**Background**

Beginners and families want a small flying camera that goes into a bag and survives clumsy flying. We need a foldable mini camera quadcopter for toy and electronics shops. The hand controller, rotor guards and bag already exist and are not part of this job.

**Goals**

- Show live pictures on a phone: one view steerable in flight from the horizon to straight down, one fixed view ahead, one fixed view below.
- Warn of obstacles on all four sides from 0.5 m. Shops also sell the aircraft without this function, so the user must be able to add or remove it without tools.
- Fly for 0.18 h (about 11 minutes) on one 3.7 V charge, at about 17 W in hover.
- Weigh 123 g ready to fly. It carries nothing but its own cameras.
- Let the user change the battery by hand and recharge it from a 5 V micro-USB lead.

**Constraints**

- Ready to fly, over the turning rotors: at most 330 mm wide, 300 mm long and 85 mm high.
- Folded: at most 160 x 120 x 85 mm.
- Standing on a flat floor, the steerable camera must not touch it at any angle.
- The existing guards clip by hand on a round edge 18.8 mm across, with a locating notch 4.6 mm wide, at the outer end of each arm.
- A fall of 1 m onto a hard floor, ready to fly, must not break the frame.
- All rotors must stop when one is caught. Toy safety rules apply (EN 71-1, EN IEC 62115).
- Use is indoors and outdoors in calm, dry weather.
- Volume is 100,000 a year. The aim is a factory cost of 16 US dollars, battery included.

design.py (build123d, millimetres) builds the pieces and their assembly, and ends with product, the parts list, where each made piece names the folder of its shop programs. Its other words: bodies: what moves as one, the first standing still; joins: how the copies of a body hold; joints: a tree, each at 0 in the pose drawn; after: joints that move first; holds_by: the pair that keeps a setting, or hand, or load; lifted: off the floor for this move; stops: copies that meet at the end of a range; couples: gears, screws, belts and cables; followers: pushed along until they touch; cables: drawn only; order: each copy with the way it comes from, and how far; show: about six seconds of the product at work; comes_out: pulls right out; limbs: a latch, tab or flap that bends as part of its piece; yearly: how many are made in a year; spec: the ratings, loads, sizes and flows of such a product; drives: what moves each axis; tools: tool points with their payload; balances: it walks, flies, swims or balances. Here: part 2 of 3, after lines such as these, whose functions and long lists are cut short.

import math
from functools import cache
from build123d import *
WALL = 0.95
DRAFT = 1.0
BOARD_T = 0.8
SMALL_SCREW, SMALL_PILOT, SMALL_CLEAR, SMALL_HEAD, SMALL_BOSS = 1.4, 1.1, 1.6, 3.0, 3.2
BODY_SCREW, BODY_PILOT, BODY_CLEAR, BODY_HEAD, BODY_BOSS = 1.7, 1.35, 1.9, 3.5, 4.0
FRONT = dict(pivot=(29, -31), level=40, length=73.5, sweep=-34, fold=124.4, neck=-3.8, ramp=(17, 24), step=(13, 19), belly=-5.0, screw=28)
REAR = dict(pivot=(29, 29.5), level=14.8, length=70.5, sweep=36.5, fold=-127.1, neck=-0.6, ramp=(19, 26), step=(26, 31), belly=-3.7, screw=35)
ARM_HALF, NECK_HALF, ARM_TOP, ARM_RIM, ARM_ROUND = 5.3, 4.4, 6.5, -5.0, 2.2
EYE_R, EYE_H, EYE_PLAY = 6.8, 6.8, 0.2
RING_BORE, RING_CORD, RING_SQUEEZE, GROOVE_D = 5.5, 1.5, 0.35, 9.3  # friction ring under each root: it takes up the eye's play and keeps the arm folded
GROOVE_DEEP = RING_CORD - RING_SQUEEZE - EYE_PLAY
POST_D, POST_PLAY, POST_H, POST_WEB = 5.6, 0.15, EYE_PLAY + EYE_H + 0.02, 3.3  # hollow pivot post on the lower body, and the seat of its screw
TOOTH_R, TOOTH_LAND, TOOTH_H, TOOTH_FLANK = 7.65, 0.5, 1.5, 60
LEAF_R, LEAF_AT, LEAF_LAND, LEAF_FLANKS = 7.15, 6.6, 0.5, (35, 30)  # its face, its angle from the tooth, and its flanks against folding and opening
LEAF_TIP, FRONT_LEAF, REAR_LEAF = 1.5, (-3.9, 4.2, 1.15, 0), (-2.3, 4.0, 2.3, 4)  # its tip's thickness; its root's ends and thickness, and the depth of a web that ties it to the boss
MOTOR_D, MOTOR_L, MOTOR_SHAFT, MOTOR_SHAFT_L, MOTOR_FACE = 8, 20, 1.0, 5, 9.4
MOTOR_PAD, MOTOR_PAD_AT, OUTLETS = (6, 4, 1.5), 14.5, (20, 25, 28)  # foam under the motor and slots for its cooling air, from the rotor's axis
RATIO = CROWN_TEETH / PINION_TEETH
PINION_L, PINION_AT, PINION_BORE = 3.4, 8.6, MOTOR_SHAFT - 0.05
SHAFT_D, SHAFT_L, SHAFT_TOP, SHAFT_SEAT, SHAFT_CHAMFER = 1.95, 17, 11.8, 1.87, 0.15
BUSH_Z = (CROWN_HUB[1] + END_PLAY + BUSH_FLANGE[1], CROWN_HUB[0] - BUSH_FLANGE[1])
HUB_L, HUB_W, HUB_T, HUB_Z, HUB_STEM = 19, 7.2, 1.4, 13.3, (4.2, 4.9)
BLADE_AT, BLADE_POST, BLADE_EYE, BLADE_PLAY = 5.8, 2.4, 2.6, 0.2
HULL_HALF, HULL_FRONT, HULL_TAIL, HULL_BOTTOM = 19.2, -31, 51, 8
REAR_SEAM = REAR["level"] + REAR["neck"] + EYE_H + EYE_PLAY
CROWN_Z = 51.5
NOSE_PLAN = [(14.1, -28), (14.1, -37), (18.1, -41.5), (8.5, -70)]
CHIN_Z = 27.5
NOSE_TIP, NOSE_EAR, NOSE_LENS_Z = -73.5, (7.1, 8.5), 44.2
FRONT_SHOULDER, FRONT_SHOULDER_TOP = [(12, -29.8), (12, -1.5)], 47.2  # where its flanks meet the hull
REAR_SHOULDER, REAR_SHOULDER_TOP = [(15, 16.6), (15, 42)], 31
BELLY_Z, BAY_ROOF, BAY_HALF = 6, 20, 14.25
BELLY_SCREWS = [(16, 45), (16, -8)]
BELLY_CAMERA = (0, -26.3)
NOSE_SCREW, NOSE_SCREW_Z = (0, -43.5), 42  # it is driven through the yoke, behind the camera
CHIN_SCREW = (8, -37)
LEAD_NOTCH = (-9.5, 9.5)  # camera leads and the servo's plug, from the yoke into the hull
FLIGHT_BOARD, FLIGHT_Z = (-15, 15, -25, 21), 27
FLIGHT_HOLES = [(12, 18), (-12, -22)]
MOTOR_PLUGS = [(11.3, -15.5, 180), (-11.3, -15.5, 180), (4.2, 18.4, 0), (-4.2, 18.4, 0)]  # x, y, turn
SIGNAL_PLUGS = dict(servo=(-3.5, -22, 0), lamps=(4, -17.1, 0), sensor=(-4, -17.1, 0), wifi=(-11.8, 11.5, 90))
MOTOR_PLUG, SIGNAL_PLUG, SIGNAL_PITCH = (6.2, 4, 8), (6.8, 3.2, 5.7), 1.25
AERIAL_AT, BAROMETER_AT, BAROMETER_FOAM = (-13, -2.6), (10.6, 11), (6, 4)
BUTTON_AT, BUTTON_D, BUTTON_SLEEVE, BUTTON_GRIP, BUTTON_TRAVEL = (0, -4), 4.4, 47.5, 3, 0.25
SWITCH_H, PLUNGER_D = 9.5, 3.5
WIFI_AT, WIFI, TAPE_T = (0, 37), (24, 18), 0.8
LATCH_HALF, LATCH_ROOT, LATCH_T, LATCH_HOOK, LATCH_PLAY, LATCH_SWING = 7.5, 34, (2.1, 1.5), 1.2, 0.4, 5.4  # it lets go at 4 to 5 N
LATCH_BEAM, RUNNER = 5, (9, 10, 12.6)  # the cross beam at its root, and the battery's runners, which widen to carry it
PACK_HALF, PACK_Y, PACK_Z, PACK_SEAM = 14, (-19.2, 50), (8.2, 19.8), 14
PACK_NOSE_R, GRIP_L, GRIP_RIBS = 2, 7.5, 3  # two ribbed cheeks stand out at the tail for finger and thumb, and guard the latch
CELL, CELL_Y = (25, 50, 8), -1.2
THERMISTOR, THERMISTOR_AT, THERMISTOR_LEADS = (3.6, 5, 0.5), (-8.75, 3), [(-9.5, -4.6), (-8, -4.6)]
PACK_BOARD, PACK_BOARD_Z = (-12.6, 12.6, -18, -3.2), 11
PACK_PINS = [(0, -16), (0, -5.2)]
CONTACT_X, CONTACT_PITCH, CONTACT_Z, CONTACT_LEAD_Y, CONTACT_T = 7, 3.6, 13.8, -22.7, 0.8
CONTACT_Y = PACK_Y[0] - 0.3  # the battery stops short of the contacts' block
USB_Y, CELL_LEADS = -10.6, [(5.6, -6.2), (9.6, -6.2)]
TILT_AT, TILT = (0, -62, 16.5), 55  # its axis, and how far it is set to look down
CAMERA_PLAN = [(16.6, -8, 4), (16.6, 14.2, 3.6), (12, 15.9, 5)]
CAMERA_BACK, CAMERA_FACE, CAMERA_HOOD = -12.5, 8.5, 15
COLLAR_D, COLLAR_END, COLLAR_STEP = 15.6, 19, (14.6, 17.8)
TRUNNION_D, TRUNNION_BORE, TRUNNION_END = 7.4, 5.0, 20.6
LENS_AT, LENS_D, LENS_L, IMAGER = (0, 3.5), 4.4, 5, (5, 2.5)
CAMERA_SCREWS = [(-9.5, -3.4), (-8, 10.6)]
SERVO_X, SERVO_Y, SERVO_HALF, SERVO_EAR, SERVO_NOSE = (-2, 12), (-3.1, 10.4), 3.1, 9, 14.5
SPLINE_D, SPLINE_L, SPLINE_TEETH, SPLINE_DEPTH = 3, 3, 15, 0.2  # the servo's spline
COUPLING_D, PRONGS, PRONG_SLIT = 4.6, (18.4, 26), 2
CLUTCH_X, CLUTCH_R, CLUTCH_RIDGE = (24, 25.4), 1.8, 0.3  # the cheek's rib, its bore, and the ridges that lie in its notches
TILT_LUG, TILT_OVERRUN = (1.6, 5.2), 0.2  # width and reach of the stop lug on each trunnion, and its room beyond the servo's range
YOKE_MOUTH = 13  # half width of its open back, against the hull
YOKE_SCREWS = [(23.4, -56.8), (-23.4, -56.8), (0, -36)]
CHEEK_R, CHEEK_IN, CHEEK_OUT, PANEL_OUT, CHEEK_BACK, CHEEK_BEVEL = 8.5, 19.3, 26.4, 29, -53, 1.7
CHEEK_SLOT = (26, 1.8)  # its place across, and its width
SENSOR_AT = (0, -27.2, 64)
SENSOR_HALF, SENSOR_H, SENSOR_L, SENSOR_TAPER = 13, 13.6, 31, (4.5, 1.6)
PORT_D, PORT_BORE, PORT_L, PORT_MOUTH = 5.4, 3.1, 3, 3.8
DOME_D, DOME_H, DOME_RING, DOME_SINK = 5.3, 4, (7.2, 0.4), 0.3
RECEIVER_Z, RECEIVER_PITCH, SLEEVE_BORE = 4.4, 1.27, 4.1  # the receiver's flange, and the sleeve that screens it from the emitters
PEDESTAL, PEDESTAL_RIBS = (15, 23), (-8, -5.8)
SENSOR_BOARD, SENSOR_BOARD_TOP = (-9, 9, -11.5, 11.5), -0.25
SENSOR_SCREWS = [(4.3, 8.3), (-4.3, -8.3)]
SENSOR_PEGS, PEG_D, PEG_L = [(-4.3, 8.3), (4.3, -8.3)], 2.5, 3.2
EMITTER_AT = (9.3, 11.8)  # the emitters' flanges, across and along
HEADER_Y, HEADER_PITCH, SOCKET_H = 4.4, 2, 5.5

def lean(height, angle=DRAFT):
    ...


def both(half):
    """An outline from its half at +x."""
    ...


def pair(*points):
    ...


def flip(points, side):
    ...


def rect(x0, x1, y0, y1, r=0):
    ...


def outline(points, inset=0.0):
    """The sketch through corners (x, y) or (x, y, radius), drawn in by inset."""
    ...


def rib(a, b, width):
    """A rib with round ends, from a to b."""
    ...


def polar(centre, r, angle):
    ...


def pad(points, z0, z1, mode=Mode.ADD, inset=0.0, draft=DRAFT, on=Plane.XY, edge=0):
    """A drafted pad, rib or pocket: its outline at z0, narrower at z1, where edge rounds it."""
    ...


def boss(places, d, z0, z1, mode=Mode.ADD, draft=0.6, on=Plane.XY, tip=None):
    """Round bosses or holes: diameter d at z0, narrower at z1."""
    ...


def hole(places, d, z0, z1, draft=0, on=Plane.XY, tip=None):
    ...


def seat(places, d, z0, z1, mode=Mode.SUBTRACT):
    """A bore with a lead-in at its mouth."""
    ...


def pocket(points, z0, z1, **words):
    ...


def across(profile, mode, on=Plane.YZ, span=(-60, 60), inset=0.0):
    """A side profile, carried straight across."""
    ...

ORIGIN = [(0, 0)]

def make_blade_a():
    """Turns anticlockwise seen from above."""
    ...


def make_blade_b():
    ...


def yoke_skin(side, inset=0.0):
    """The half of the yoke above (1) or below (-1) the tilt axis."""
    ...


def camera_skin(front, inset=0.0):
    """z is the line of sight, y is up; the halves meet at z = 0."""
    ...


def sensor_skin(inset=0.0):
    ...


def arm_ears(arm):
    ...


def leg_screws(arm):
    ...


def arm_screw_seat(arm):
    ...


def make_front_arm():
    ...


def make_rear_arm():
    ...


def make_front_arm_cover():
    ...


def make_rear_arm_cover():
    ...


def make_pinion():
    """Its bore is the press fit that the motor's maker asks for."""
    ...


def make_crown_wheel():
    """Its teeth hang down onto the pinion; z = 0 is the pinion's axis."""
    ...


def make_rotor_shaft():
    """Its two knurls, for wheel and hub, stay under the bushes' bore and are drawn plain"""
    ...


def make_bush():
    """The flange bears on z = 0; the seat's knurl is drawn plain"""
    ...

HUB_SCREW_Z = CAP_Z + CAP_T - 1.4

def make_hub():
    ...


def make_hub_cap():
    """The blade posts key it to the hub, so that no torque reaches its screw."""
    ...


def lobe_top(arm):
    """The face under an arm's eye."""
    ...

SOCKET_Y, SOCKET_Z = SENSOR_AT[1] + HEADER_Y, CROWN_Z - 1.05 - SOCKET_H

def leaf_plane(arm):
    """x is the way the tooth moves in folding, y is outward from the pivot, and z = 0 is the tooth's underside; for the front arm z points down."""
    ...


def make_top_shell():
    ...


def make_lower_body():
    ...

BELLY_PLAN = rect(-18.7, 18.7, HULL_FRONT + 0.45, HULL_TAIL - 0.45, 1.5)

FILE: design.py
@cache
def make_belly_cover():
    plan, floor, tail, hook = BELLY_PLAN, BELLY_Z + WALL, PACK_Y[1] + LATCH_PLAY, PACK_Z[0] + LATCH_HOOK
    with BuildPart() as cover:
        pad(plan, HULL_BOTTOM, BELLY_Z, edge=0.8)
        pocket(plan, HULL_BOTTOM + 1, floor, inset=1.1)
        for side in (1, -1):
            runner = [(RUNNER[0], PACK_Y[0] + 2), (RUNNER[1], PACK_Y[0] + 2), (RUNNER[1], LATCH_ROOT - 12), (RUNNER[2], LATCH_ROOT - LATCH_BEAM), (RUNNER[2], 49.8), (RUNNER[0], 49.8)]
            pad(flip(runner, side), floor - 0.2, PACK_Z[0] - 0.02)
            pocket(flip(rect(LATCH_HALF, LATCH_HALF + 1.2, LATCH_ROOT, 55), side), BELLY_Z - 1, HULL_BOTTOM + 1, draft=0)
        for k in range(9):
            pocket(rib((-7, 4 * k - 10), (7, 4 * k - 10), 2), BELLY_Z - 1, floor + 0.5, draft=0)
        pocket(rect(-LATCH_HALF - 0.5, LATCH_HALF + 0.5, 48, 55), HULL_BOTTOM + 1, floor, draft=0)
        # the battery's latch: a cross beam, and on it a tongue with a hook and a thumb ramp
        root, tip = (BELLY_Z + thick for thick in LATCH_T)
        across([(LATCH_ROOT - LATCH_BEAM - 1.5, floor - 0.2), (LATCH_ROOT - LATCH_BEAM, root), (LATCH_ROOT, root), (LATCH_ROOT, floor - 0.2)], Mode.ADD, span=(-RUNNER[0] - 0.3, RUNNER[0] + 0.3))
        tongue = [(LATCH_ROOT - 1, BELLY_Z), (LATCH_ROOT - 1, root), (LATCH_ROOT, root), (tail, tip)]
        across([*tongue, (tail, hook), (tail + 0.8, hook), (tail + 3.6, tip), (tail + 3.6, BELLY_Z)], Mode.ADD, span=(-LATCH_HALF, LATCH_HALF))
        boss(pair(*BELLY_SCREWS), SMALL_HEAD + 2 * WALL, floor - 0.2, HULL_BOTTOM)
        hole(pair(*BELLY_SCREWS), SMALL_HEAD, BELLY_Z - 1, floor)
        hole(pair(*BELLY_SCREWS), SMALL_CLEAR, BELLY_Z, HULL_BOTTOM)
        boss([BELLY_CAMERA], LENS_D + 2.1, floor - 0.2, BELLY_Z + LENS_L + 0.2)
        hole([BELLY_CAMERA], LENS_D + 0.1, BELLY_Z, BELLY_Z + LENS_L + 1)
        pad(rect(CONTACT_X - 2.5, CONTACT_X + 2.5, CONTACT_Y - 4, CONTACT_Y - 2.8), floor - 0.2, CONTACT_Z - 2.02)
        pad(rect(LEAD_NOTCH[0] + 0.2, LEAD_NOTCH[1] - 0.2, HULL_FRONT + 0.55, HULL_FRONT + 1.45), HULL_BOTTOM - 0.2, HULL_BOTTOM + 1.5)
        for side in (1, -1):
            pad(flip([(17.7, -25), (17.7, -29.5), (12, -29.5), (12, -28.5), (16.7, -28.5), (16.7, -25)], side), floor - 0.2, HULL_BOTTOM + 1.2)
    return cover.part


NOSE_FACE, NOSE_LAMP = NOSE_PLAN[-1][1] - 0.05, (4.8, 46.4)
HOOK_Y, HOOK_Z = -67.2, (42.2, 45)
IMAGER_SLOT = rect(-2.6, 2.6, NOSE_LENS_Z - 4, NOSE_LENS_Z + 2.6)


@cache
def make_nose_piece():
    back, tip = -NOSE_FACE, -NOSE_TIP
    with BuildPart() as nose:
        pad(both([(NOSE_EAR[0] - 0.1, 41, 1.6), (NOSE_EAR[0] - 0.1, 49.2, 2.8)]), back, tip, on=Plane.XZ, edge=1.3)
        boss([(0, NOSE_LENS_Z)], 6.6, tip - 1.4, tip + 4, draft=DRAFT, on=Plane.XZ)
        with BuildPart():
            boss([(0, NOSE_LENS_Z)], 9.6, tip - 0.8, tip + 1.2, on=Plane.XZ, tip=6.4)
            pad(rect(-6, 6, 41.1, 49), back, tip + 2, Mode.INTERSECT, on=Plane.XZ)
        boss(pair(NOSE_LAMP), 3.5, tip - 1.4, tip + 0.3, on=Plane.XZ, tip=3.2)
        # two hooks behind the tips of the shells, and seats for camera and lamps
        for side in (1, -1):
            pad(flip(rect(5.8, 6.95, *HOOK_Z), side), back + 0.5, -HOOK_Y - 1, on=Plane.XZ, draft=0.6)
            pad(flip(rect(6.3, 8.1, HOOK_Z[0] + 0.1, HOOK_Z[1] - 0.1), side), -HOOK_Y, -HOOK_Y - 1, on=Plane.XZ)
        hole([(0, NOSE_LENS_Z)], LENS_D + 0.2, back, tip + 4, draft=0.6, on=Plane.XZ)
        pocket(IMAGER_SLOT, back - 0.1, back + 2, on=Plane.XZ)
        hole(pair(NOSE_LAMP), 2.15, back, tip + 1, draft=0.6, on=Plane.XZ)
    return nose.part


@cache
def make_power_button():
    """A hollow cap, pressed on the switch's plunger before the hull is closed; then its four ribs keep it captive under the sleeve"""
    plunger = FLIGHT_Z + BOARD_T + SWITCH_H
    with BuildPart() as button:
        boss(ORIGIN, BUTTON_D + 2 * lean(CROWN_Z - plunger, 0.6), plunger, CROWN_Z)
        fillet(button.edges().sort_by(Axis.Z)[-1], 0.5)
        boss(ORIGIN, PLUNGER_D + 2.1, plunger - BUTTON_GRIP, plunger + WALL)
        for turn in (0, 90):
            pad(rect(-PLUNGER_D / 2 - 0.95, PLUNGER_D / 2 + 0.95, -0.5, 0.5), plunger, BUTTON_SLEEVE + 0.5, draft=0.6, on=Plane.XY.rotated((0, 0, turn)))
        seat(ORIGIN, PLUNGER_D - 0.04, plunger - BUTTON_GRIP, plunger)
        hole(ORIGIN, BUTTON_D - 1.7, plunger, CROWN_Z - 1, draft=0.6)
    return button.part


YOKE_BLOCK = rect(15.8, 18.8, -43, HULL_FRONT - 0.2)


def clutch_section(play=0.0):
    """A round with a ridge at each end of its x."""
    tip = CLUTCH_R + CLUTCH_RIDGE + play
    with BuildSketch(mode=Mode.PRIVATE) as section:
        Circle(CLUTCH_R + play)
        Polygon((tip, 0), (tip - 1, 1), (1 - tip, 1), (-tip, 0), (1 - tip, -1), (tip - 1, -1), align=None)
    return section.sketch


@cache
def yoke_openings(side):
    """The trunnions' bearings with the stop lugs' room, and the leads' way out"""
    (_, y, z), end = TILT_AT, TILT_LUG[0] / 2 + TILT_OVERRUN
    with BuildPart() as openings:
        for s in (1, -1):
            boss([(y, z)], 2 * TILT_LUG[1] + 0.6, s * (CHEEK_IN - 0.5), s * 21, draft=0, on=Plane.YZ)
        across(rect(y - end, y + 8, z - end, z + 8), Mode.INTERSECT)
        boss([(y, z)], TRUNNION_D + 0.2, -21, 21, draft=0, on=Plane.YZ)
        pad(rect(-YOKE_MOUTH, YOKE_MOUTH, HULL_FRONT - 2, HULL_FRONT + 1), z - side, z + side * 6.5 + 2)
    return openings.part.solids()


@cache
def cheek_slots():
    (_, y, z), (x, width) = TILT_AT, CHEEK_SLOT
    with BuildPart() as slots:
        for s in (1, -1):
            pad(flip(rib((x, y - 7.1), (x, y - 5.6), width), s), z + CHEEK_R, z + 3.1, draft=0.6)
    return slots.part.solids()


def yoke_half(side):
    _, y, z = TILT_AT
    with BuildPart() as half:
        add(yoke_skin(side))
        if side > 0:
            for s in (1, -1):
                with BuildPart():
                    pad(flip(YOKE_BLOCK, s), 18, CHIN_Z + 1)
                    across([(-30, CHIN_Z), (-30, 22.5), (-40, 18.5, 2), (-42, 22, 2), (-41, CHIN_Z)], Mode.INTERSECT)
        add(yoke_skin(side, WALL), mode=Mode.SUBTRACT)
        # the clutch's rib, and the driver's way to the nose screw
        with BuildPart():
            pad(rect(*CLUTCH_X, y - 3.6, y + 4 + 0.6 * side), z + side * CHEEK_R, z, draft=0.6)
            add(yoke_skin(side, WALL / 2), mode=Mode.INTERSECT)
        extrude(Plane.YZ.offset(CLUTCH_X[0] - 0.5).shift_origin((CLUTCH_X[0] - 0.5, y, z)) * clutch_section(0.03), 2.4, (1, 0, 0), mode=Mode.SUBTRACT)
        add(yoke_openings(side), mode=Mode.SUBTRACT)
        hole([NOSE_SCREW], BODY_HEAD + 0.5, 0, CHIN_Z)
        if side > 0:
            add(cheek_slots(), mode=Mode.SUBTRACT)
            for x, at in YOKE_SCREWS:
                boss([(x, at)], SMALL_BOSS + 0.1, (z + CHEEK_R if x else CHIN_Z) - 0.6, yoke_screw_seat(x) + WALL)
                hole([(x, at)], SMALL_PILOT, yoke_screw_seat(x), yoke_screw_seat(x) + 6.5)
            hole(pair(CHIN_SCREW), BODY_CLEAR, z, CHIN_Z)
        else:
            for x, at in YOKE_SCREWS:
                boss([(x, at)], SMALL_HEAD + 1.9, yoke_screw_seat(x) - 0.7, yoke_screw_seat(x) + WALL)
                hole([(x, at)], SMALL_HEAD, 0, yoke_screw_seat(x))
            hole(YOKE_SCREWS, SMALL_CLEAR, 0, z)
            hole(pair(CHIN_SCREW), BODY_HEAD + 0.5, 0, z)
    return half.part


def yoke_screw_seat(x):
    return TILT_AT[2] - CHEEK_R + (1.2 if x else 2.2)


@cache
def make_yoke_top():
    return yoke_half(1)


@cache
def make_yoke_bottom():
    return yoke_half(-1)


def camera_half(front):
    way, wall = (1, CAMERA_FACE - 0.5) if front else (-1, CAMERA_BACK + 0.5)
    with BuildPart() as half:
        add(camera_skin(front))
        if front:
            across([(-9, CAMERA_FACE + 1), (13, CAMERA_HOOD - 0.1), (20, CAMERA_HOOD - 0.1), (20, 20), (-9, 20)], Mode.SUBTRACT)
            for side in (1, -1):
                across(flip([(5.5, CAMERA_HOOD + 0.3), (18, CAMERA_HOOD - 3), (18, 20), (5.5, 20)], side), Mode.SUBTRACT, Plane.XZ)
            pocket(both(CAMERA_PLAN), CAMERA_HOOD + 1, CAMERA_FACE, inset=1.3)
        add(camera_skin(front, WALL), mode=Mode.SUBTRACT)
        # trunnions, the servo's cradle and the screws
        with BuildPart():
            for side in (1, -1):
                boss(ORIGIN, TRUNNION_D, side * (COLLAR_END - 0.5), side * TRUNNION_END, draft=0, on=Plane.YZ)
                if not front:
                    pad(flip(rect(COLLAR_END - 0.5, TRUNNION_END - 0.1, -TILT_LUG[0] / 2, TILT_LUG[0] / 2), side), -3, -TILT_LUG[1], draft=0.6)
            pad(rect(-25, 25, -9, 9), 0, way * 9, Mode.INTERSECT, draft=0)
        hole(ORIGIN, TRUNNION_BORE, -25, 25, on=Plane.YZ)
        with BuildPart():
            for x, span in ((3.3, (-4.4, 11.7)), (SERVO_EAR - 0.05, (-9, 17))):
                pad(rect(x, x + 1.1, *span), wall, 0, draft=0.6)
            add(camera_skin(front, WALL / 2), mode=Mode.INTERSECT)
        pocket(rect(2, 12, SERVO_Y[0] - 0.05, SERVO_Y[1] + 0.05), -way, way * SERVO_HALF, draft=0)
        if front:
            boss([LENS_AT], 10, CAMERA_FACE - 0.5, CAMERA_FACE + 2, draft=8)
            boss([LENS_AT], 7, CAMERA_FACE, CAMERA_FACE - WALL + LENS_L, draft=3)
            hole([LENS_AT], LENS_D + 0.1, 5, CAMERA_HOOD)
            boss(CAMERA_SCREWS, SMALL_HEAD + 2.2, wall, 0)
            hole(CAMERA_SCREWS, SMALL_HEAD + 0.1, CAMERA_FACE + 0.1, WALL, draft=0.6)
            hole(CAMERA_SCREWS, SMALL_CLEAR, 0, 2)
        else:
            pad(rect(SERVO_X[0] - 1.25, SERVO_X[0] - 0.05, 1, 6), wall, 0, draft=0.6)
            boss(CAMERA_SCREWS, SMALL_BOSS + 0.1, wall, 0)
            hole(CAMERA_SCREWS, SMALL_PILOT, 0, -5.5)
    return half.part


@cache
def make_camera_front():
    return camera_half(True)


@cache
def make_camera_back():
    return camera_half(False)


def spline(d):
    return [polar((0, 0), d / 2 - SPLINE_DEPTH * (k % 2), 180 * k / SPLINE_TEETH) for k in range(2 * SPLINE_TEETH)]


@cache
def make_tilt_coupling():
    """Splined to the servo's output and held in the cheek, so that the servo turns with the camera. Its two prongs are the overload clutch:
    their ridges spring out of the rib's notches at about 20 mN m, above the servo's stall, and click back in when the camera is turned back."""
    (root, end), shoulder = PRONGS, CLUTCH_X[0] - 0.15
    with BuildPart() as coupling:
        boss(ORIGIN, COUPLING_D + 0.2, SERVO_NOSE + 0.2, shoulder)
        extrude(Plane.XY.offset(shoulder).rotated((0, 0, 90)) * clutch_section(), end - shoulder, (0, 0, 1))
        pocket(rect(-4, 4, -PRONG_SLIT / 2, PRONG_SLIT / 2), end + 1, root, draft=0.6)
        pocket(spline(SPLINE_D - 0.04), SERVO_NOSE, SERVO_NOSE + SPLINE_L, draft=0)
        hole(ORIGIN, SPLINE_D + 0.1, SERVO_NOSE + 0.2, SERVO_NOSE + 0.5, tip=SPLINE_D - 0.5)
    return coupling.part


PEDESTAL_PLAN = rect(-PEDESTAL[0] / 2, PEDESTAL[0] / 2, -PEDESTAL[1] / 2, PEDESTAL[1] / 2, 2)


def sensor_half(side):
    r, end, floor = SENSOR_H / 2, SENSOR_L / 2, CROWN_Z - SENSOR_AT[2]
    with BuildPart() as room:
        add(sensor_skin(WALL))
        for s in (1, -1):
            pocket(flip(rect(EMITTER_AT[0] + 1, 16, -2.7, 2.7), s), side * 8, -side * 0.5, inset=-lean(8))
            pocket(rect(-2.7, 2.7, s * (EMITTER_AT[1] + 1), s * 18), side * 8, -side * 0.5, inset=-lean(8))
    with BuildPart() as half:
        add(sensor_skin())
        pocket(rect(-20, 20, -20, 20), 0, -side * 20, draft=0)
        across(rect(-SENSOR_HALF, SENSOR_HALF, -r, r, r - 0.3), Mode.SUBTRACT, Plane.XZ, (end - 0.5, end + 1), inset=WALL)
        with BuildPart():
            for s in (1, -1):
                boss(ORIGIN, PORT_D, s * (SENSOR_HALF - 2), s * (SENSOR_HALF + PORT_L), draft=0, on=Plane.YZ)
                boss(ORIGIN, PORT_D, s * (end - 2), s * (end + PORT_L - 0.5), draft=0, on=Plane.XZ)
            pocket(rect(-20, 20, -20, 20), 0, -side * 20, draft=0)
        if side < 0:
            pad(PEDESTAL_PLAN, -r + 1, floor)
            for y in PEDESTAL_RIBS:
                pad(rib((-PEDESTAL[0] / 2, y), (PEDESTAL[0] / 2, y), 1), -r + 1, floor + 1)
        add(room.part, mode=Mode.SUBTRACT)
        for plane in (Plane.YZ, Plane.XZ):
            hole(ORIGIN, PORT_BORE, -20, 20, on=plane)
        for s in (1, -1):
            hole(ORIGIN, PORT_MOUTH, s * (SENSOR_HALF + PORT_L), s * (SENSOR_HALF + PORT_L - 1.2), on=Plane.YZ, tip=PORT_BORE)
        if side > 0:
            # the dome's seat, and under it the receiver's sleeve, which stands on the board
            boss(ORIGIN, DOME_RING[0] + 0.8, r - 0.1, r + DOME_RING[1], tip=DOME_RING[0])
            boss(ORIGIN, SLEEVE_BORE + 2.2, r - 0.6, SENSOR_BOARD_TOP)
            hole(ORIGIN, DOME_D + 0.1, r + 1, r - DOME_SINK)
            hole(ORIGIN, SLEEVE_BORE + 0.1, SENSOR_BOARD_TOP, r, draft=0.6)
            hole(ORIGIN, SLEEVE_BORE + 0.8, SENSOR_BOARD_TOP, SENSOR_BOARD_TOP + 0.5, tip=SLEEVE_BORE)
            boss(SENSOR_SCREWS + SENSOR_PEGS, SMALL_BOSS + 0.1, r - 0.6, SENSOR_BOARD_TOP)
            hole(SENSOR_SCREWS, SMALL_PILOT, SENSOR_BOARD_TOP, r - 1.5)
        else:
            # hollow pedestal with pegs, screw towers and the plug's window
            board = SENSOR_BOARD_TOP - BOARD_T
            pocket(PEDESTAL_PLAN, -r + 1.5, floor + WALL, inset=WALL)
            boss(SENSOR_SCREWS, SMALL_HEAD + 2.3, floor + 0.5, board)
            hole(SENSOR_SCREWS, SMALL_HEAD + 0.2, floor, board - WALL, draft=0.6)
            hole(SENSOR_SCREWS, SMALL_CLEAR, floor, 0)
            boss(SENSOR_PEGS, PEG_D, floor + 0.5, floor - PEG_L, draft=0)
            boss(SENSOR_PEGS, PEG_D, floor - PEG_L, floor - PEG_L - 0.3, tip=PEG_D - 0.5)
            pocket(rect(-3.7, 3.7, HEADER_Y - 0.7, HEADER_Y + 0.7), floor - 1, floor + 2, draft=0)
    return half.part


@cache
def make_sensor_top():
    return sensor_half(1)


@cache
def make_sensor_base():
    return sensor_half(-1)


@cache
def make_sensor_dome():
    """Frosted inside, it scatters level echoes onto the receiver's head, which stands in it; z = 0 is the module's top."""
    r = DOME_D / 2
    with BuildPart() as dome:
        with BuildSketch(Plane.XZ):
            add(outline([(0, -DOME_SINK), (r, -DOME_SINK), (r - lean(DOME_H), DOME_H, r - 0.3), (0, DOME_H)]))
            add(outline([(0, -DOME_SINK), (r - 1, -DOME_SINK), (r - 1 - lean(DOME_H), DOME_H - 1, r - 1.3), (0, DOME_H - 1)]), mode=Mode.SUBTRACT)
        revolve(axis=Axis.Z)
    return dome.part


PACK_PLAN = both([(PACK_HALF, PACK_Y[0], PACK_NOSE_R), (PACK_HALF, PACK_Y[1], 1.2)])


def pack_half(side):
    plan, outer, tail = PACK_PLAN, PACK_Z[side > 0], PACK_Y[1]
    with BuildPart() as half:
        pad(plan, PACK_SEAM, outer, edge=0.6)
        pocket(plan, PACK_SEAM - side * 0.5, outer - side * WALL, inset=WALL)
        # windows for the blades and for the charging socket (USB micro-B)
        pocket(rect(CONTACT_X - 3, CONTACT_X + 3, PACK_Y[0] - 1, PACK_Y[0] + 2), PACK_SEAM - side, CONTACT_Z + side * 1.6, draft=0)
        pocket(rect(-PACK_HALF - 1, 2 - PACK_HALF, USB_Y - 4.2, USB_Y + 4.2), PACK_SEAM - side, PACK_BOARD_Z + (4 if side > 0 else 0.4), draft=0)
        boss(PACK_PINS, 3.6, outer - side * 0.5, PACK_BOARD_Z + BOARD_T * (side > 0))
        pad(rect(-1.7, 1.7, PACK_Y[0] + 0.5, PACK_PINS[0][1]), outer - side * 0.5, PACK_SEAM if side > 0 else PACK_BOARD_Z, draft=0.6)
        for s in (1, -1):
            pad(flip(rect(PACK_HALF - 1.9, PACK_HALF - 0.6, tail - 0.7, tail + GRIP_L), s), PACK_SEAM, outer - side * 0.8)
            for k in range(GRIP_RIBS):
                y = tail + GRIP_L - 0.65 - 2.2 * k
                pad(flip(rib((PACK_HALF - 1, y), (PACK_HALF - 0.55, y), 1.1), s), PACK_SEAM, outer - side * 0.8)
        if side > 0:
            seat(PACK_PINS, 1.55, PACK_BOARD_Z + BOARD_T, outer - 1.5)
        else:
            boss(PACK_PINS, 1.5, PACK_BOARD_Z, PACK_SEAM + 0.5, draft=0)
    return half.part


@cache
def make_battery_lid():
    return pack_half(1)


@cache
def make_battery_tray():
    return pack_half(-1)


def bare_board(size, holes, d):
    with BuildPart() as board:
        pad(rect(*size, 1), 0, BOARD_T, draft=0)
        hole(holes, d, 0, BOARD_T)
    return board.part


@cache
def make_flight_board():
    return bare_board(FLIGHT_BOARD, FLIGHT_HOLES, SMALL_CLEAR)


@cache
def make_sensor_board():
    return bare_board(SENSOR_BOARD, SENSOR_SCREWS, SMALL_CLEAR)


@cache
def make_battery_board():
    return bare_board(PACK_BOARD, PACK_PINS, SMALL_CLEAR)




def block(x0, x1, y0, y1, z0, z1, mode=Mode.ADD, r=0):
    pad(rect(x0, x1, y0, y1, r), z0, z1, mode, draft=0)


@cache
def tapping_screw(d, length):
    head, high = round(1.9 * d, 1), 0.83 * d
    with BuildPart() as screw:
        with BuildSketch(Plane.XZ):
            Polygon((0, -length), (0.15, -length), (d / 2, 0.8 * d - length), (d / 2, 0), (head / 2, 0), (head / 2, 0.58 * high), (0.35 * head, high), (0, high), align=None)
        revolve(axis=Axis.Z)
        for a, b in ((0.5 * d, 0.12 * d), (0.12 * d, 0.5 * d)):
            block(-a, a, -b, b, 0.4 * high, high, Mode.SUBTRACT)
    return screw.part


def make_case_screw():
    return tapping_screw(SMALL_SCREW, 5)


def make_sensor_screw():
    return tapping_screw(SMALL_SCREW, 6)


def make_body_screw():
    return tapping_screw(BODY_SCREW, 6)


@cache
def make_friction_ring():
    with BuildPart() as ring:
        Torus((RING_BORE + RING_CORD) / 2, RING_CORD / 2)
    return ring.part


@cache
def make_motor_can():
    with BuildPart() as can:
        boss(ORIGIN, MOTOR_D, -MOTOR_L, 0, draft=0)
        fillet(can.edges().group_by(Axis.Z)[-1], 0.4)
        boss(ORIGIN, 3, 0, 0.5, draft=0)
        hole(ORIGIN, MOTOR_D - 1, -MOTOR_L, 0.4 - MOTOR_L)
        hole(ORIGIN, MOTOR_SHAFT + 0.06, 0.5, 2 - MOTOR_L)
    return can.part


@cache
def make_motor_shaft():
    with BuildPart() as shaft:
        boss(ORIGIN, MOTOR_SHAFT, 3 - MOTOR_L, MOTOR_SHAFT_L, draft=0)
        chamfer(shaft.edges().group_by(Axis.Z)[-1], 0.1)
    return shaft.part


@cache
def make_motor_pad():
    """Squeezed by a third, it keeps the motor up in the arm's cradles and stops it turning."""
    length, width, thick = MOTOR_PAD
    with BuildPart() as foam:
        block(-length / 2, length / 2, -width / 2, width / 2, 0, thick)
    return foam.part


@cache
def make_servo_case():
    with BuildPart() as case:
        block(*SERVO_X, *SERVO_Y, -SERVO_HALF, SERVO_HALF)
        block(SERVO_EAR - 1, SERVO_EAR, SERVO_Y[0] - 2.7, SERVO_Y[1] + 2.7, -SERVO_HALF, SERVO_HALF)
        boss(ORIGIN, 5.8, SERVO_X[1], SERVO_NOSE, draft=0, on=Plane.YZ)
        hole(ORIGIN, SPLINE_D + 0.06, SERVO_NOSE, SERVO_X[1] - 2, on=Plane.YZ)
    return case.part


@cache
def make_servo_output():
    with BuildPart() as output:
        boss(ORIGIN, SPLINE_D, SERVO_X[1] - 1.95, SERVO_NOSE, draft=0)
        pad(spline(SPLINE_D), SERVO_NOSE, SERVO_NOSE + SPLINE_L, draft=0)
    return output.part


@cache
def make_camera_module():
    """The barrel stands on z = 0."""
    with BuildPart() as camera:
        block(-IMAGER[0] / 2, IMAGER[0] / 2, -IMAGER[0] / 2, IMAGER[0] / 2, -IMAGER[1], 0)
        boss(ORIGIN, LENS_D, 0, LENS_L, draft=0)
        hole(ORIGIN, LENS_D - 0.8, LENS_L, LENS_L - 0.7, tip=2.6)
        with Locations((0, 0, LENS_L - 1.8)):
            Sphere(1.6)
    return camera.part


@cache
def make_nose_lamp():
    with BuildPart() as lamp:
        boss(ORIGIN, 2, -1, 4.2, draft=0)
        fillet(lamp.edges().sort_by(Axis.Z)[-1], 0.7)
    return lamp.part


@cache
def make_emitter():
    with BuildPart() as led:
        boss(ORIGIN, 3, 0, 5.16, draft=0)
        fillet(led.edges().sort_by(Axis.Z)[-1], 1.4)
        boss(ORIGIN, 3.8, 0, 1, draft=0)
        for x in (-1.5, 1):
            block(x, x + 0.5, -0.25, 0.25, -4, 0)
    return led.part


@cache
def make_receiver():
    """The flange stands on z = 0, and the legs reach down to the board."""
    with BuildPart() as receiver:
        boss(ORIGIN, 3, 0, 5.2, draft=0)
        fillet(receiver.edges().sort_by(Axis.Z)[-1], 1.4)
        boss(ORIGIN, 3.8, 0, 1, draft=0)
        for x in (-RECEIVER_PITCH, 0, RECEIVER_PITCH):
            block(x - 0.2, x + 0.2, -0.2, 0.2, SENSOR_BOARD_TOP - RECEIVER_Z, 0)
    return receiver.part


@cache
def make_thermistor():
    width, length, thick = THERMISTOR
    with BuildPart() as film:
        block(-width / 2, width / 2, -length / 2, length / 2, 0, thick, r=0.8)
    return film.part


HEADER_PINS = [(HEADER_PITCH * (k - 1.5), 0) for k in range(4)]


@cache
def make_sensor_header():
    """It hangs from z = 0, the board's underside."""
    with BuildPart() as header:
        block(-4, 4, -1, 1, -2, 0)
        for x, _ in HEADER_PINS:
            block(x - 0.25, x + 0.25, -0.25, 0.25, -16, -2)
    return header.part


@cache
def make_sensor_socket():
    with BuildPart() as socket:
        block(-4, 4, -1, 1, 0, SOCKET_H)
        for x, _ in HEADER_PINS:
            block(x - 0.3, x + 0.3, -0.3, 0.3, SOCKET_H - 4, SOCKET_H, Mode.SUBTRACT)
    return socket.part


def mated_plug(length, width, high):
    with BuildPart() as plug:
        block(-length / 2, length / 2, -width / 2, width / 2, 0, 0.75 * high)
        block(0.4 - length / 2, length / 2 - 0.4, 0.5 - width / 2, width / 2 - 0.5, 0, high)
        block(-0.5, 0.5, 0, width / 2, 0, high)
    return plug.part


@cache
def make_motor_plug():
    return mated_plug(*MOTOR_PLUG)


@cache
def make_signal_plug():
    return mated_plug(*SIGNAL_PLUG)


@cache
def make_switch_body():
    with BuildPart() as body:
        block(-3, 3, -3, 3, 0, 3.5)
        for y in (-2.25, 2.25):
            block(-4.5, 4.5, y - 0.35, y + 0.35, 0, 0.3)
        hole(ORIGIN, PLUNGER_D + 0.2, 3.5, 2.7 - BUTTON_TRAVEL)
    return body.part


@cache
def make_switch_plunger():
    with BuildPart() as plunger:
        boss(ORIGIN, PLUNGER_D, 2.7, SWITCH_H, draft=0)
    return plunger.part


@cache
def make_video_board():
    with BuildPart() as board:
        block(-WIFI[0] / 2, WIFI[0] / 2, -WIFI[1] / 2, WIFI[1] / 2, 0, BOARD_T, r=1)
        block(-9, 9, -9, -5.5, BOARD_T, 2.2)  # sockets for the three cameras
        block(-3, 4, -3.5, 3.5, BOARD_T, 1.7)
        block(5.5, 10.5, 1, 7, BOARD_T, 1.7)
        block(-11, -6, -3.5, -0.5, BOARD_T, 3.6)
    return board.part


@cache
def make_foam_tape():
    with BuildPart() as tape:
        block(-10, 10, -7.5, 7.5, 0, TAPE_T)
    return tape.part


@cache
def make_barometer_foam():
    """It keeps the rotors' wash off the barometer, which lies in its pocket."""
    half, high = BAROMETER_FOAM[0] / 2, BAROMETER_FOAM[1]
    with BuildPart() as foam:
        block(-half, half, -half, half, 0, high)
        block(-1.8, 1.8, -1.6, half, 0, 1.6, Mode.SUBTRACT)
    return foam.part


@cache
def make_cell():
    with BuildPart() as cell:
        across(rect(-CELL[0] / 2, CELL[0] / 2, 0, CELL[2], 2.4), Mode.ADD, Plane.XZ, (-CELL[1], 0))
    return cell.part

@cache
def make_battery_contacts():
    """Two blades in a grooved block; y = 0 is the face toward the battery."""
    with BuildPart() as contacts:
        block(-4, 4, -4.6, 0, -2, 2)
        for side in (1, -1):
            block(side * 3, side * 5, -2.2, -1, -2, 2, Mode.SUBTRACT)
            block((side * CONTACT_PITCH - CONTACT_T) / 2, (side * CONTACT_PITCH + CONTACT_T) / 2, 0, 5.8, -1.3, 1.3)
    return contacts.part


@cache
def make_battery_socket():
    with BuildPart() as socket:
        block(-4, 4, 1.2, 7.2, -2, 2)
        for side in (1, -1):
            block((side * CONTACT_PITCH - CONTACT_T) / 2 - 0.02, (side * CONTACT_PITCH + CONTACT_T) / 2 + 0.02, 1, 6.2, -1.5, 1.5, Mode.SUBTRACT)
    return socket.part


# It stands level on its two legs and two rear feet, open or folded.
HULL = Pos(0, 0, 0)
CAMERA = HULL * Pos(TILT_AT) * Rot(90 + TILT, 0, 0)
SENSOR = HULL * Pos(SENSOR_AT)
ON_FLIGHT_BOARD = HULL * Pos(0, 0, FLIGHT_Z + BOARD_T)
HEAD_DOWN, ALONG_X, FORWARD = Rot(180, 0, 0), Rot(0, 90, 0), Rot(90, 0, 0)

# name, arm, side, sense of turning seen from above, angle of the hub at rest, and how far its two blades are folded
CORNERS = [("front left", FRONT, 1, -1, 25, (-35, 72)), ("front right", FRONT, -1, 1, 67, (-59, 61)),
           ("rear left", REAR, 1, 1, -2, (-76, -1)), ("rear right", REAR, -1, -1, 36, (53, -23))]
BLADE_SWING = (-96, 96)  # toward its trailing and its leading edge
STOWED = (40, (92, -52))  # hub and blades of an arm that is to be folded


def heading(k):
    _, arm, side, *_ = CORNERS[k]
    return arm["sweep"] if side > 0 else 180 - arm["sweep"]


def on_arm(k):
    _, arm, side, *_ = CORNERS[k]
    return HULL * Pos(side * arm["pivot"][0], arm["pivot"][1], arm["level"]) * Rot(0, 0, heading(k))


def on_pod(k):
    return on_arm(k) * Pos(CORNERS[k][1]["length"], 0, 0)


def on_motor(k):
    return on_pod(k) * Pos(-MOTOR_FACE, 0, 0) * ALONG_X * Rot(0, 0, 180)


def on_hub(k):
    return on_pod(k) * Rot(0, 0, CORNERS[k][4] - heading(k))


def on_blade(k, j):
    return on_hub(k) * Rot(0, 0, 180 * j) * Pos(BLADE_AT, 0, HUB_Z) * Rot(0, 0, CORNERS[k][5][j])


def arm_screws(k):
    arm = CORNERS[k][1]
    return [on_arm(k) * Pos(*at) * HEAD_DOWN for at in (*[(x, y, ARM_RIM - WALL) for x, y in arm_ears(arm)], (arm["screw"], 0, arm_screw_seat(arm)))]


def on_pivot(k, z):
    _, arm, side, *_ = CORNERS[k]
    return HULL * Pos(side * arm["pivot"][0], arm["pivot"][1], lobe_top(arm) + z)


FOUR = range(4)
NOSE_CAMERA_Y, BELLY_CAMERA_Z, CELL_Z = NOSE_FACE - 2, BELLY_Z + LENS_L + 0.2, PACK_Z[0] + WALL + TAPE_T

if __name__ == "__main__":
    assembly = Compound(children=[
        HULL * make_lower_body(),  # Lower body-1
        HULL * make_top_shell(),  # Top shell-1
        HULL * make_belly_cover(),  # Belly cover-1
        HULL * make_nose_piece(),  # Nose piece-1
        HULL * Pos(BUTTON_AT) * make_power_button(),  # Power button-1
        *[on_arm(k) * make_front_arm() for k in (0, 1)],  # Front arm
        *[on_arm(k) * make_front_arm_cover() for k in (0, 1)],  # Front arm cover
        *[on_arm(k) * make_rear_arm() for k in (2, 3)],  # Rear arm
        *[on_arm(k) * make_rear_arm_cover() for k in (2, 3)],  # Rear arm cover
        *[on_pivot(k, (EYE_PLAY - GROOVE_DEEP) / 2) * make_friction_ring() for k in FOUR],  # Friction ring
        *[on_motor(k) * make_motor_can() for k in FOUR],  # Motor can
        *[on_motor(k) * make_motor_shaft() for k in FOUR],  # Motor shaft
        *[on_pod(k) * Pos(-MOTOR_PAD_AT, 0, ARM_RIM) * make_motor_pad() for k in FOUR],  # Motor pad
        *[on_motor(k) * Pos(0, 0, MOTOR_FACE - PINION_AT) * make_pinion() for k in FOUR],  # Pinion
        *[on_pod(k) * make_crown_wheel() for k in FOUR],  # Crown wheel
        *[on_pod(k) * Pos(0, 0, SHAFT_TOP - SHAFT_L) * make_rotor_shaft() for k in FOUR],  # Rotor shaft
        *[on_pod(k) * Pos(0, 0, z) * Rot(turn, 0, 0) * make_bush() for k in FOUR for z, turn in zip(BUSH_Z, (0, 180))],  # Bush
        *[on_hub(k) * make_hub() for k in FOUR],  # Hub
        *[on_hub(k) * make_hub_cap() for k in FOUR],  # Hub cap
        *[on_blade(k, j) * make_blade_a() for k in (1, 2) for j in (0, 1)],  # Blade A
        *[on_blade(k, j) * make_blade_b() for k in (0, 3) for j in (0, 1)],  # Blade B
        HULL * make_yoke_top(),  # Yoke top-1
        HULL * make_yoke_bottom(),  # Yoke bottom-1
        CAMERA * make_camera_front(),  # Camera front-1
        CAMERA * make_camera_back(),  # Camera back-1
        CAMERA * make_servo_case(),  # Servo case-1
        HULL * Pos(TILT_AT) * ALONG_X * make_servo_output(),  # Servo output-1
        HULL * Pos(TILT_AT) * ALONG_X * make_tilt_coupling(),  # Tilt coupling-1
        CAMERA * Pos(*LENS_AT, CAMERA_FACE - WALL) * make_camera_module(),  # Camera module-1
        HULL * Pos(0, NOSE_CAMERA_Y, NOSE_LENS_Z) * FORWARD * make_camera_module(),  # Camera module-2
        HULL * Pos(*BELLY_CAMERA, BELLY_CAMERA_Z) * HEAD_DOWN * make_camera_module(),  # Camera module-3
        *[HULL * Pos(x, NOSE_FACE, z) * FORWARD * make_nose_lamp() for x, z in pair(NOSE_LAMP)],  # Nose lamp
        SENSOR * make_sensor_base(),  # Sensor base-1
        SENSOR * make_sensor_top(),  # Sensor top-1
        SENSOR * Pos(0, 0, SENSOR_H / 2) * make_sensor_dome(),  # Sensor dome-1
        SENSOR * Pos(0, 0, SENSOR_BOARD_TOP - BOARD_T) * make_sensor_board(),  # Sensor board-1
        *[SENSOR * Rot(0, 0, 90 * k) * Pos(0, -EMITTER_AT[1 - k % 2], 0) * FORWARD * make_emitter() for k in FOUR],  # Infrared emitter
        SENSOR * Pos(0, 0, RECEIVER_Z) * make_receiver(),  # Infrared receiver-1
        SENSOR * Pos(0, HEADER_Y, SENSOR_BOARD_TOP - BOARD_T) * make_sensor_header(),  # Sensor header-1
        HULL * Pos(0, SOCKET_Y, SOCKET_Z) * make_sensor_socket(),  # Sensor socket-1
        HULL * Pos(0, 0, FLIGHT_Z) * make_flight_board(),  # Flight board-1
        *[ON_FLIGHT_BOARD * Pos(x, y) * Rot(0, 0, turn) * make_motor_plug() for x, y, turn in MOTOR_PLUGS],  # Motor plug
        *[ON_FLIGHT_BOARD * Pos(x, y) * Rot(0, 0, turn) * make_signal_plug() for x, y, turn in SIGNAL_PLUGS.values()],  # Signal plug
        ON_FLIGHT_BOARD * Pos(BUTTON_AT) * make_switch_body(),  # Switch body-1
        ON_FLIGHT_BOARD * Pos(BUTTON_AT) * make_switch_plunger(),  # Switch plunger-1
        ON_FLIGHT_BOARD * Pos(BAROMETER_AT) * make_barometer_foam(),  # Barometer foam-1
        HULL * Pos(*WIFI_AT, REAR_SEAM + TAPE_T) * make_video_board(),  # Video board-1
        HULL * Pos(*WIFI_AT, REAR_SEAM) * make_foam_tape(),  # Foam tape-1
        HULL * Pos(CONTACT_X, CONTACT_Y, CONTACT_Z) * make_battery_contacts(),  # Battery contacts-1
        HULL * make_battery_tray(),  # Battery tray-1
        HULL * make_battery_lid(),  # Battery lid-1
        HULL * Pos(0, CELL_Y + CELL[1] / 2, PACK_Z[0] + WALL) * make_foam_tape(),  # Foam tape-2
        HULL * Pos(0, CELL_Y, CELL_Z) * make_cell(),  # Cell-1
        HULL * Pos(0, 0, PACK_BOARD_Z) * make_battery_board(),  # Battery board-1
        HULL * Pos(CONTACT_X, PACK_Y[0], CONTACT_Z) * make_battery_socket(),  # Battery socket-1
        HULL * Pos(*THERMISTOR_AT, CELL_Z + CELL[2]) * make_thermistor(),  # Thermistor-1
        *[place * make_case_screw() for k in FOUR for place in arm_screws(k)],  # Arm screw
        *[on_arm(k) * Pos(x, y, ARM_RIM - WALL) * HEAD_DOWN * make_case_screw() for k in (0, 1) for x, y in leg_screws(FRONT)],  # Leg screw
        *[on_hub(k) * Pos(0, 0, HUB_SCREW_Z) * make_case_screw() for k in FOUR],  # Hub screw
        *[ON_FLIGHT_BOARD * Pos(at) * make_case_screw() for at in FLIGHT_HOLES],  # Board screw
        *[HULL * Pos(x, y, BELLY_Z + WALL) * HEAD_DOWN * make_case_screw() for x, y in pair(*BELLY_SCREWS)],  # Belly screw
        *[HULL * Pos(x, y, yoke_screw_seat(x)) * HEAD_DOWN * make_case_screw() for x, y in YOKE_SCREWS],  # Yoke screw
        *[CAMERA * Pos(x, y, WALL) * make_case_screw() for x, y in CAMERA_SCREWS],  # Camera screw
        *[SENSOR * Pos(x, y, SENSOR_BOARD_TOP - BOARD_T - WALL) * HEAD_DOWN * make_sensor_screw() for x, y in SENSOR_SCREWS],  # Sensor screw
        *[on_pivot(k, POST_WEB) * HEAD_DOWN * make_body_screw() for k in FOUR],  # Body screw
        HULL * Pos(*NOSE_SCREW, NOSE_SCREW_Z) * HEAD_DOWN * make_body_screw(),  # Body screw-5
        *[HULL * Pos(x, y, CHIN_Z - WALL) * HEAD_DOWN * make_body_screw() for x, y in pair(CHIN_SCREW)],  # Body screw
    ])


def spot(place, *point):
    return [round(v, 3) for v in (place * Pos(*point)).position]


def way(place, *direction):
    return [round(v, 5) for v in (place * Pos(*direction)).position - place.position]


def copies(name, *numbers):
    return [f"{name}-{n}" for n in numbers]


def put(names, side, travel, place=HULL):
    return {"put": [names] if isinstance(names, str) else names, "from": way(place, *side), "travel": travel}


def on(body, place, *points):
    return [(body, (place * Pos(*p)).position) for p in points]


def lead(d, colour, *corners):
    """A lead that runs straight between its corners and bends round each with the room there is."""
    points = [p for _, p in corners]
    ways = [(b - a).normalized() for a, b in zip(points, points[1:])]
    turns = [0, *[math.tan(math.radians(u.get_angle(v)) / 2) for u, v in zip(ways, ways[1:])], 0]
    room = [(b - a).length / max(s + t, 1e-6) for a, b, s, t in zip(points, points[1:], turns, turns[1:])]
    through = [(corners[0][0], points[0], ways[0])]
    for k in range(1, len(points) - 1):
        run = turns[k] * min(room[k - 1], room[k], 4.2 * d)
        for at, along in ((points[k] - ways[k - 1] * run, ways[k - 1]), (points[k] + ways[k] * run, ways[k])):
            through += [(corners[k][0], at, along)] if min((at - through[-1][1]).length, (at - points[-1]).length) > 0.4 else []
    through.append((corners[-1][0], points[-1], ways[-1]))
    return {"d": d, "finish": f"{colour} plastic", "through": [[body, [round(v, 2) for v in at], [round(v, 3) for v in along]] for body, at, along in through]}


def motor_lead(k, pole):
    """From the motor's cap along the arm, round the eye's hub, out under the detent and over a slack loop to its plug.
    It passes the hub on the side toward which the arm opens, so that folding winds 10 mm of the loop onto the hub and no edge sweeps it.
    Red or white goes to the plug's plus pin; seen on its shaft, a motor with red and blue leads then turns clockwise, one with white and black anticlockwise."""
    name, arm, side, sense, *_ = CORNERS[k]
    opening = -math.copysign(1, arm["fold"])
    round_by, z, reach = side * opening, arm["neck"] + 0.95 + 0.42 * pole, 4.7
    cap, y = arm["length"] - MOTOR_FACE - MOTOR_L + 0.4, round_by * pole
    inside = [(cap, 1.6 * y, 0), (cap - 1.8, 1.6 * y, 0), (arm["screw"] + 1.5, 2.8 * y, 0), (arm["screw"] - 3, 2.8 * y, 0.5), (arm["step"][0] - 1, round_by * (1.2 + 0.6 * pole), z + 1.3),
              (6.6, 0.7 * round_by, z + 1.1), (*polar((0, 0), reach, 32 * round_by), z + 0.5), (*polar((0, 0), reach, 58 * round_by), z)]
    x, at, turn = MOTOR_PLUGS[k]
    x, top, level = abs(x), FLIGHT_Z + BOARD_T + MOTOR_PLUG[2], arm["level"] + z
    if arm is FRONT:
        hull = [(*polar(arm["pivot"], reach, 244), level), (x + pole, -27, level), (x + pole, -27, 46), (x + pole, at, 46), (x + pole, at, top)]
    else:
        hull = [(*polar(arm["pivot"], reach, 116), level), (20.3, 31.2 + 0.45 * pole, level), (20.3, 32.6 + 0.45 * pole, 27.3), (x + pole, 30.5 + 0.5 * pole, 27.3), (x + pole, 30.5 + 0.5 * pole, 43), (x + pole, at, 43), (x + pole, at, top)]
    plus, minus = ("red", "blue") if sense < 0 else ("white", "black")
    plus_pole = side if turn else -side
    return lead(0.8, plus if pole == plus_pole else minus, *on(f"{name} arm", on_arm(k), *inside), *on("hull", HULL, *flip(hull, side)))


def from_camera(z, x):
    """Out through the hollow trunnion, along the yoke and into the hull."""
    y = TILT_AT[1]
    return on("hull", HULL, (-21.2, y, z), (-21.2, -52.1, z), (-12, -43, z), (x, -39, z))


def to_plug(name, along, up=4.0):
    """Down into a plug, at a place along its row of pins."""
    x, y, turn = SIGNAL_PLUGS[name]
    at, top = polar((x, y), along, turn), FLIGHT_Z + BOARD_T + SIGNAL_PLUG[2]
    return on("hull", HULL, (*at, top + up), (*at, top))


def cores(d, colours, step, plug, *corners):
    """Leads that run side by side, a step apart, and fan out to a plug's pins in their order, from pin 1."""
    return [lead(d, colour, *[(body, at + Vector(step) * (k - (len(colours) - 1) / 2)) for body, at in corners], *to_plug(plug, SIGNAL_PITCH * (k - 1.5), 5.5 - k))
            for k, colour in enumerate(colours)]


def service_loop(x):
    """One core of the obstacle module's lead, long enough for the top shell to stand beside the hull while it is plugged in."""
    plug = SIGNAL_PLUGS["sensor"]
    return on("hull", HULL, (1.6 * x, SOCKET_Y, SOCKET_Z), (1.6 * x, SOCKET_Y, 43), (x - 5.6, -12, 43), (x - 5.6, 12, 43), (x - 5.6, 12, 38), (x - 5.6, -10, 38), (plug[0] + x, plug[1], 38)) + to_plug("sensor", x)[1:]


def to_video_board(x, y):
    z = REAR_SEAM + TAPE_T + 1.5
    return on("hull", HULL, (x, y, z), (x, WIFI_AT[1] - WIFI[1] / 2, z))


def stowed(k):
    """The rotor turned and its blades swung back, so that the arm can fold."""
    name, arm, side, sense, hub, blades = CORNERS[k]
    hand = side * (1 if arm is REAR else -1)
    turn = sense * (heading(k) + hand * STOWED[0] - hub) % 360
    return {f"{name} rotor": turn, **{f"{name} blade {j + 1}": sense * (hand * STOWED[1][j] - blades[j]) for j in (0, 1)}}


def folded(*corners):
    return {f"{CORNERS[k][0]} fold": abs(CORNERS[k][1]["fold"]) for k in corners}


def detent(k):
    """The leaf bends away from the eye by the tooth's height, less the eye's play on its post."""
    name, arm, side, *_ = CORNERS[k]
    (back, ahead, thick, tie), top = (FRONT_LEAF, FRONT_SHOULDER_TOP) if arm is FRONT else (REAR_LEAF, REAR_SHOULDER_TOP)
    plane, roof = leaf_plane(arm), top - 1.5 - tie
    xs, ys = zip(*flip([tuple(plane.from_local_coords((x, y)))[:2] for x in (back - 1, ahead + 1.2) for y in (LEAF_R, LEAF_R + thick)], side))
    root, swing = plane.from_local_coords((0, LEAF_R + thick / 2)), math.degrees((TOOTH_R - LEAF_R - POST_PLAY / 2) / (roof - plane.origin.Z - TOOTH_H / 2))
    return {"name": f"{name} detent", "of": "Top shell-1", "box": [[min(xs), min(ys), plane.origin.Z - 0.5], [max(xs), max(ys), roof]],
            "at": [side * root.X, root.Y, roof], "axis": [plane.y_dir.Y, -side * plane.y_dir.X, 0], "range": [0, round(swing, 1)]}


UP, DOWN = (0, 0, 1), (0, 0, -1)
bodies, joints, joins, stops, couples, drives, arm_steps, limbs, followers = {}, [], [], [], [], [], [], [], []
for k, (name, arm, side, sense, _, folds) in enumerate(CORNERS):
    n, kind = k + 1, "Front" if arm is FRONT else "Rear"
    shell, cover = f"{kind} arm-{k % 2 + 1}", f"{kind} arm cover-{k % 2 + 1}"
    blades = copies("Blade A" if sense > 0 else "Blade B", *[2 * (k // 2) + j for j in (1, 2)])
    bushes, screws = copies("Bush", 2 * n - 1, 2 * n), copies("Arm screw", 3 * n - 2, 3 * n - 1, 3 * n) + (copies("Leg screw", 2 * n - 1, 2 * n) if arm is FRONT else [])
    can, shaft, foam, pinion, crown, spindle, hub, cap, hub_screw = (f"{piece}-{n}" for piece in ("Motor can", "Motor shaft", "Motor pad", "Pinion", "Crown wheel", "Rotor shaft", "Hub", "Hub cap", "Hub screw"))
    bodies |= {f"{name} arm": [shell, cover, can, foam, *bushes, *screws], f"{name} motor": [shaft, pinion], f"{name} rotor": [spindle, crown, hub, cap, hub_screw]}
    # the motor's seat is split between arm and cover, and the cover's screws draw it tight on the can
    joins += [[bushes[0], shell, "press"], [bushes[1], cover, "press"], [can, shell, "press"], [foam, cover, "glue"], [pinion, shaft, "press"], [crown, spindle, "press"], [hub, spindle, "press"]]
    after = stowed(k) | (stowed(k + 2) | folded(k + 2) if arm is FRONT else {})
    joints += [{"name": f"{name} fold", "type": "hinge", "on": "hull", "moves": f"{name} arm", "at": spot(on_arm(k), 0, 0, 0), "axis": way(HULL, 0, 0, side * math.copysign(1, arm["fold"])),
                "range": [0, abs(arm["fold"])], "after": after, "holds_by": ["Top shell-1", shell], "lifted": True},
               {"name": f"{name} rotor", "type": "hinge", "on": f"{name} arm", "moves": f"{name} rotor", "at": spot(on_pod(k), 0, 0, 0), "axis": way(HULL, 0, 0, sense)},
               {"name": f"{name} motor", "type": "hinge", "on": f"{name} arm", "moves": f"{name} motor", "at": spot(on_motor(k), 0, 0, 0), "axis": way(on_motor(k), 0, 0, sense)}]
    stops += [{"joint": f"{name} fold", "at": 0, "between": [shell, "Top shell-1"]},
              {"joint": f"{name} fold", "at": abs(arm["fold"]), "between": [shell, "Top shell-1" if arm is FRONT else "Yoke bottom-1"]}]
    limbs.append(detent(k))
    followers.append({"joint": f"{name} detent", "between": [f"{name} detent", shell], "toward": -1})
    for j, blade in enumerate(blades):
        bodies[f"{name} blade {j + 1}"] = [blade]
        stops += [{"joint": f"{name} blade {j + 1}", "at": end - sense * folds[j], "between": [blade, hub]} for end in BLADE_SWING]
        joints.append({"name": f"{name} blade {j + 1}", "type": "hinge", "on": f"{name} rotor", "moves": f"{name} blade {j + 1}", "at": spot(on_blade(k, j), 0, 0, 0), "axis": way(HULL, 0, 0, sense),
                       "range": [end - sense * folds[j] for end in BLADE_SWING], "after": {f"{name} blade {2 - j}": -sense * folds[1 - j]}, "holds_by": "load"})
    couples.append({"follows": f"{name} motor", "drive": f"{name} rotor", "ratio": RATIO, "between": [pinion, crown]})
    # 1.4 mN m at 31,000 rpm and 4.7 mN m at stall, through 45 : 11 at 90 %; a rotor lifts 35 g at 6,100 rpm and 53 g at 7,500
    drives.append({"joint": f"{name} rotor", "by": [can, shaft], "rated": 0.005, "peak": 0.017, "speed": 45000})
    arm_steps += [{"group": f"{name} spindle", "steps": [{"put": [spindle]}, put(crown, UP, 16)]},
                  {"group": f"{name} motor", "steps": [{"put": [can, shaft]}, put(pinion, UP, 8, on_motor(k))]},
                  {"group": f"{name} cover", "steps": [{"put": [cover]}, put([bushes[1], foam], UP, 8)]},
                  # the hub is pressed on while an anvil still reaches the shaft's lower end
                  {"group": f"{name} arm", "steps": [{"put": [shell]}, put(bushes[0], DOWN, 16), put(f"@{name} spindle", DOWN, 22), put(hub, UP, 8), put(f"@{name} motor", DOWN, 14),
                                                     put(f"@{name} cover", DOWN, 12), put(screws, DOWN, 10), put(blades, UP, 10), put(cap, UP, 6), put(hub_screw, UP, 8)]}]


def made(material, finish, *names):
    return {name: {"folder": name.lower().replace(" ", "_"), "material": material, "finish": finish} for name in names}


def bought(what, material, finish, grams):
    return {"bought": what, "material": material, "finish": finish, "grams": grams}


MOTOR = "coreless motor 8 x 20, shaft 1, 3.7 V, 45000 rpm"
SERVO = "micro servo 1.7 g, 3.7 V, 0.015 N m"
SWITCH = "tactile switch 6 x 6 x 9.5, surface mount, 1.6 N"
STRAIGHT = {f"{name} blade {j + 1}": -sense * folds[j] for name, _, _, sense, _, folds in CORNERS for j in (0, 1)}
ALL_STOWED = {joint: value for k in FOUR for joint, value in stowed(k).items()}


def spun(turns):
    return {f"{name} rotor": ALL_STOWED[f"{name} rotor"] + 360 * turns for name, *_ in CORNERS}


product = {
    "name": "Folding camera quadcopter",
    "yearly": 100000,
    "pieces": {
        **made("ABS", "#34353a plastic", "Top shell"),
        **made("ABS", "black plastic", "Lower body", "Belly cover", "Power button", "Front arm", "Front arm cover", "Rear arm", "Rear arm cover", "Hub cap",
               "Yoke top", "Yoke bottom", "Camera front", "Camera back", "Sensor top", "Sensor base", "Battery tray", "Battery lid"),
        **made("PP", "#2a2b2f plastic", "Blade A", "Blade B"),
        **made("PA6", "black plastic", "Hub"),
        **made("PA6", "white plastic", "Pinion"),
        **made("PC", "#16161a plastic", "Nose piece", "Sensor dome"),
        **made("acetal (POM)", "white plastic", "Crown wheel", "Tilt coupling"),
        **made("stainless steel 304", "stainless steel", "Rotor shaft"),
        **made("brass C360", "brass", "Bush"),
        **made("FR4", "green", "Flight board", "Sensor board", "Battery board"),
        "Motor can": bought(MOTOR, "steel, nickel plated", "nickel", 4.66),
        "Motor shaft": bought(MOTOR, "stainless steel", "steel", 0.18),
        "Servo case": bought(SERVO, "ABS", "black plastic", 1.6),
        "Servo output": bought(SERVO, "acetal (POM)", "white plastic", 0.1),
        "Switch body": bought(SWITCH, "pa6", "black plastic", 0.25),
        "Switch plunger": bought(SWITCH, "pom", "grey plastic", 0.09),
        "Camera module": bought("camera module 480p with lens and flat lead, 5 x 5, 3.3 V", "glass and plastic", "black plastic", 0.3),
        "Video board": bought("Wi-Fi video module for three cameras, 2.4 GHz, 3.7 V 1 W", "FR4", "blue plastic", 2),
        "Nose lamp": bought("LED 2 mm white, 3 V 20 mA, with leads", "epoxy", "clear", 0.05),
        "Infrared emitter": bought("infrared LED 3 mm, 940 nm, 1.3 V 0.03 W", "epoxy", "#1b1b26 plastic", 0.1),
        "Infrared receiver": bought("infrared receiver 3 mm, round head, 38 kHz, 2.7 to 5.5 V", "epoxy", "#1b1b26 plastic", 0.1),
        "Thermistor": bought("NTC thermistor 10 k, thin film, with leads", "polyimide film", "orange plastic", 0.02),
        "Sensor header": bought("pin header 1x4, 2 mm pitch, pins 14 long", "brass in pa6", "gold", 0.2),
        "Sensor socket": bought("pin socket 1x4, 2 mm pitch, with flat lead 80 long", "pbt", "black plastic", 0.15),
        "Motor plug": bought("BT2.0 header and keyed plug, 2 pins, 9 A", "pa6", "white plastic", 0.35),
        "Signal plug": bought("PicoBlade header and keyed plug, 4 pins, 1 A", "pa6", "white plastic", 0.12),
        "Battery contacts": bought("battery blade plug, 2 poles, 15 A, with leads", "brass in pa6", "black plastic", 0.5),
        "Battery socket": bought("battery blade socket, 2 poles, 15 A", "bronze in pa6", "black plastic", 0.4),
        "Cell": bought("lithium polymer pouch cell 802550, 3.7 V, 1000 mAh, 25 C", "cell in aluminium foil", "aluminium", 21),
        "Foam tape": bought("double-sided foam tape 20 x 15 x 0.8", "foam", "white plastic", 0.03),
        "Barometer foam": bought("self-adhesive open-cell foam pad 6 x 6 x 4", "foam", "black foam", 0.01),
        "Motor pad": bought("self-adhesive EVA foam pad 6 x 4 x 1.5", "foam", "black foam", 0.005),
        "Friction ring": {"bought": "ORING 5.5x1.5"},
        **{name: {"bought": "TAPPING 1.4x5", "finish": "blackened steel"} for name in ("Arm screw", "Leg screw", "Hub screw", "Board screw", "Belly screw", "Yoke screw", "Camera screw")},
        "Sensor screw": {"bought": "TAPPING 1.4x6", "finish": "blackened steel"},
        "Body screw": {"bought": "TAPPING 1.7x6", "finish": "blackened steel"},
    },
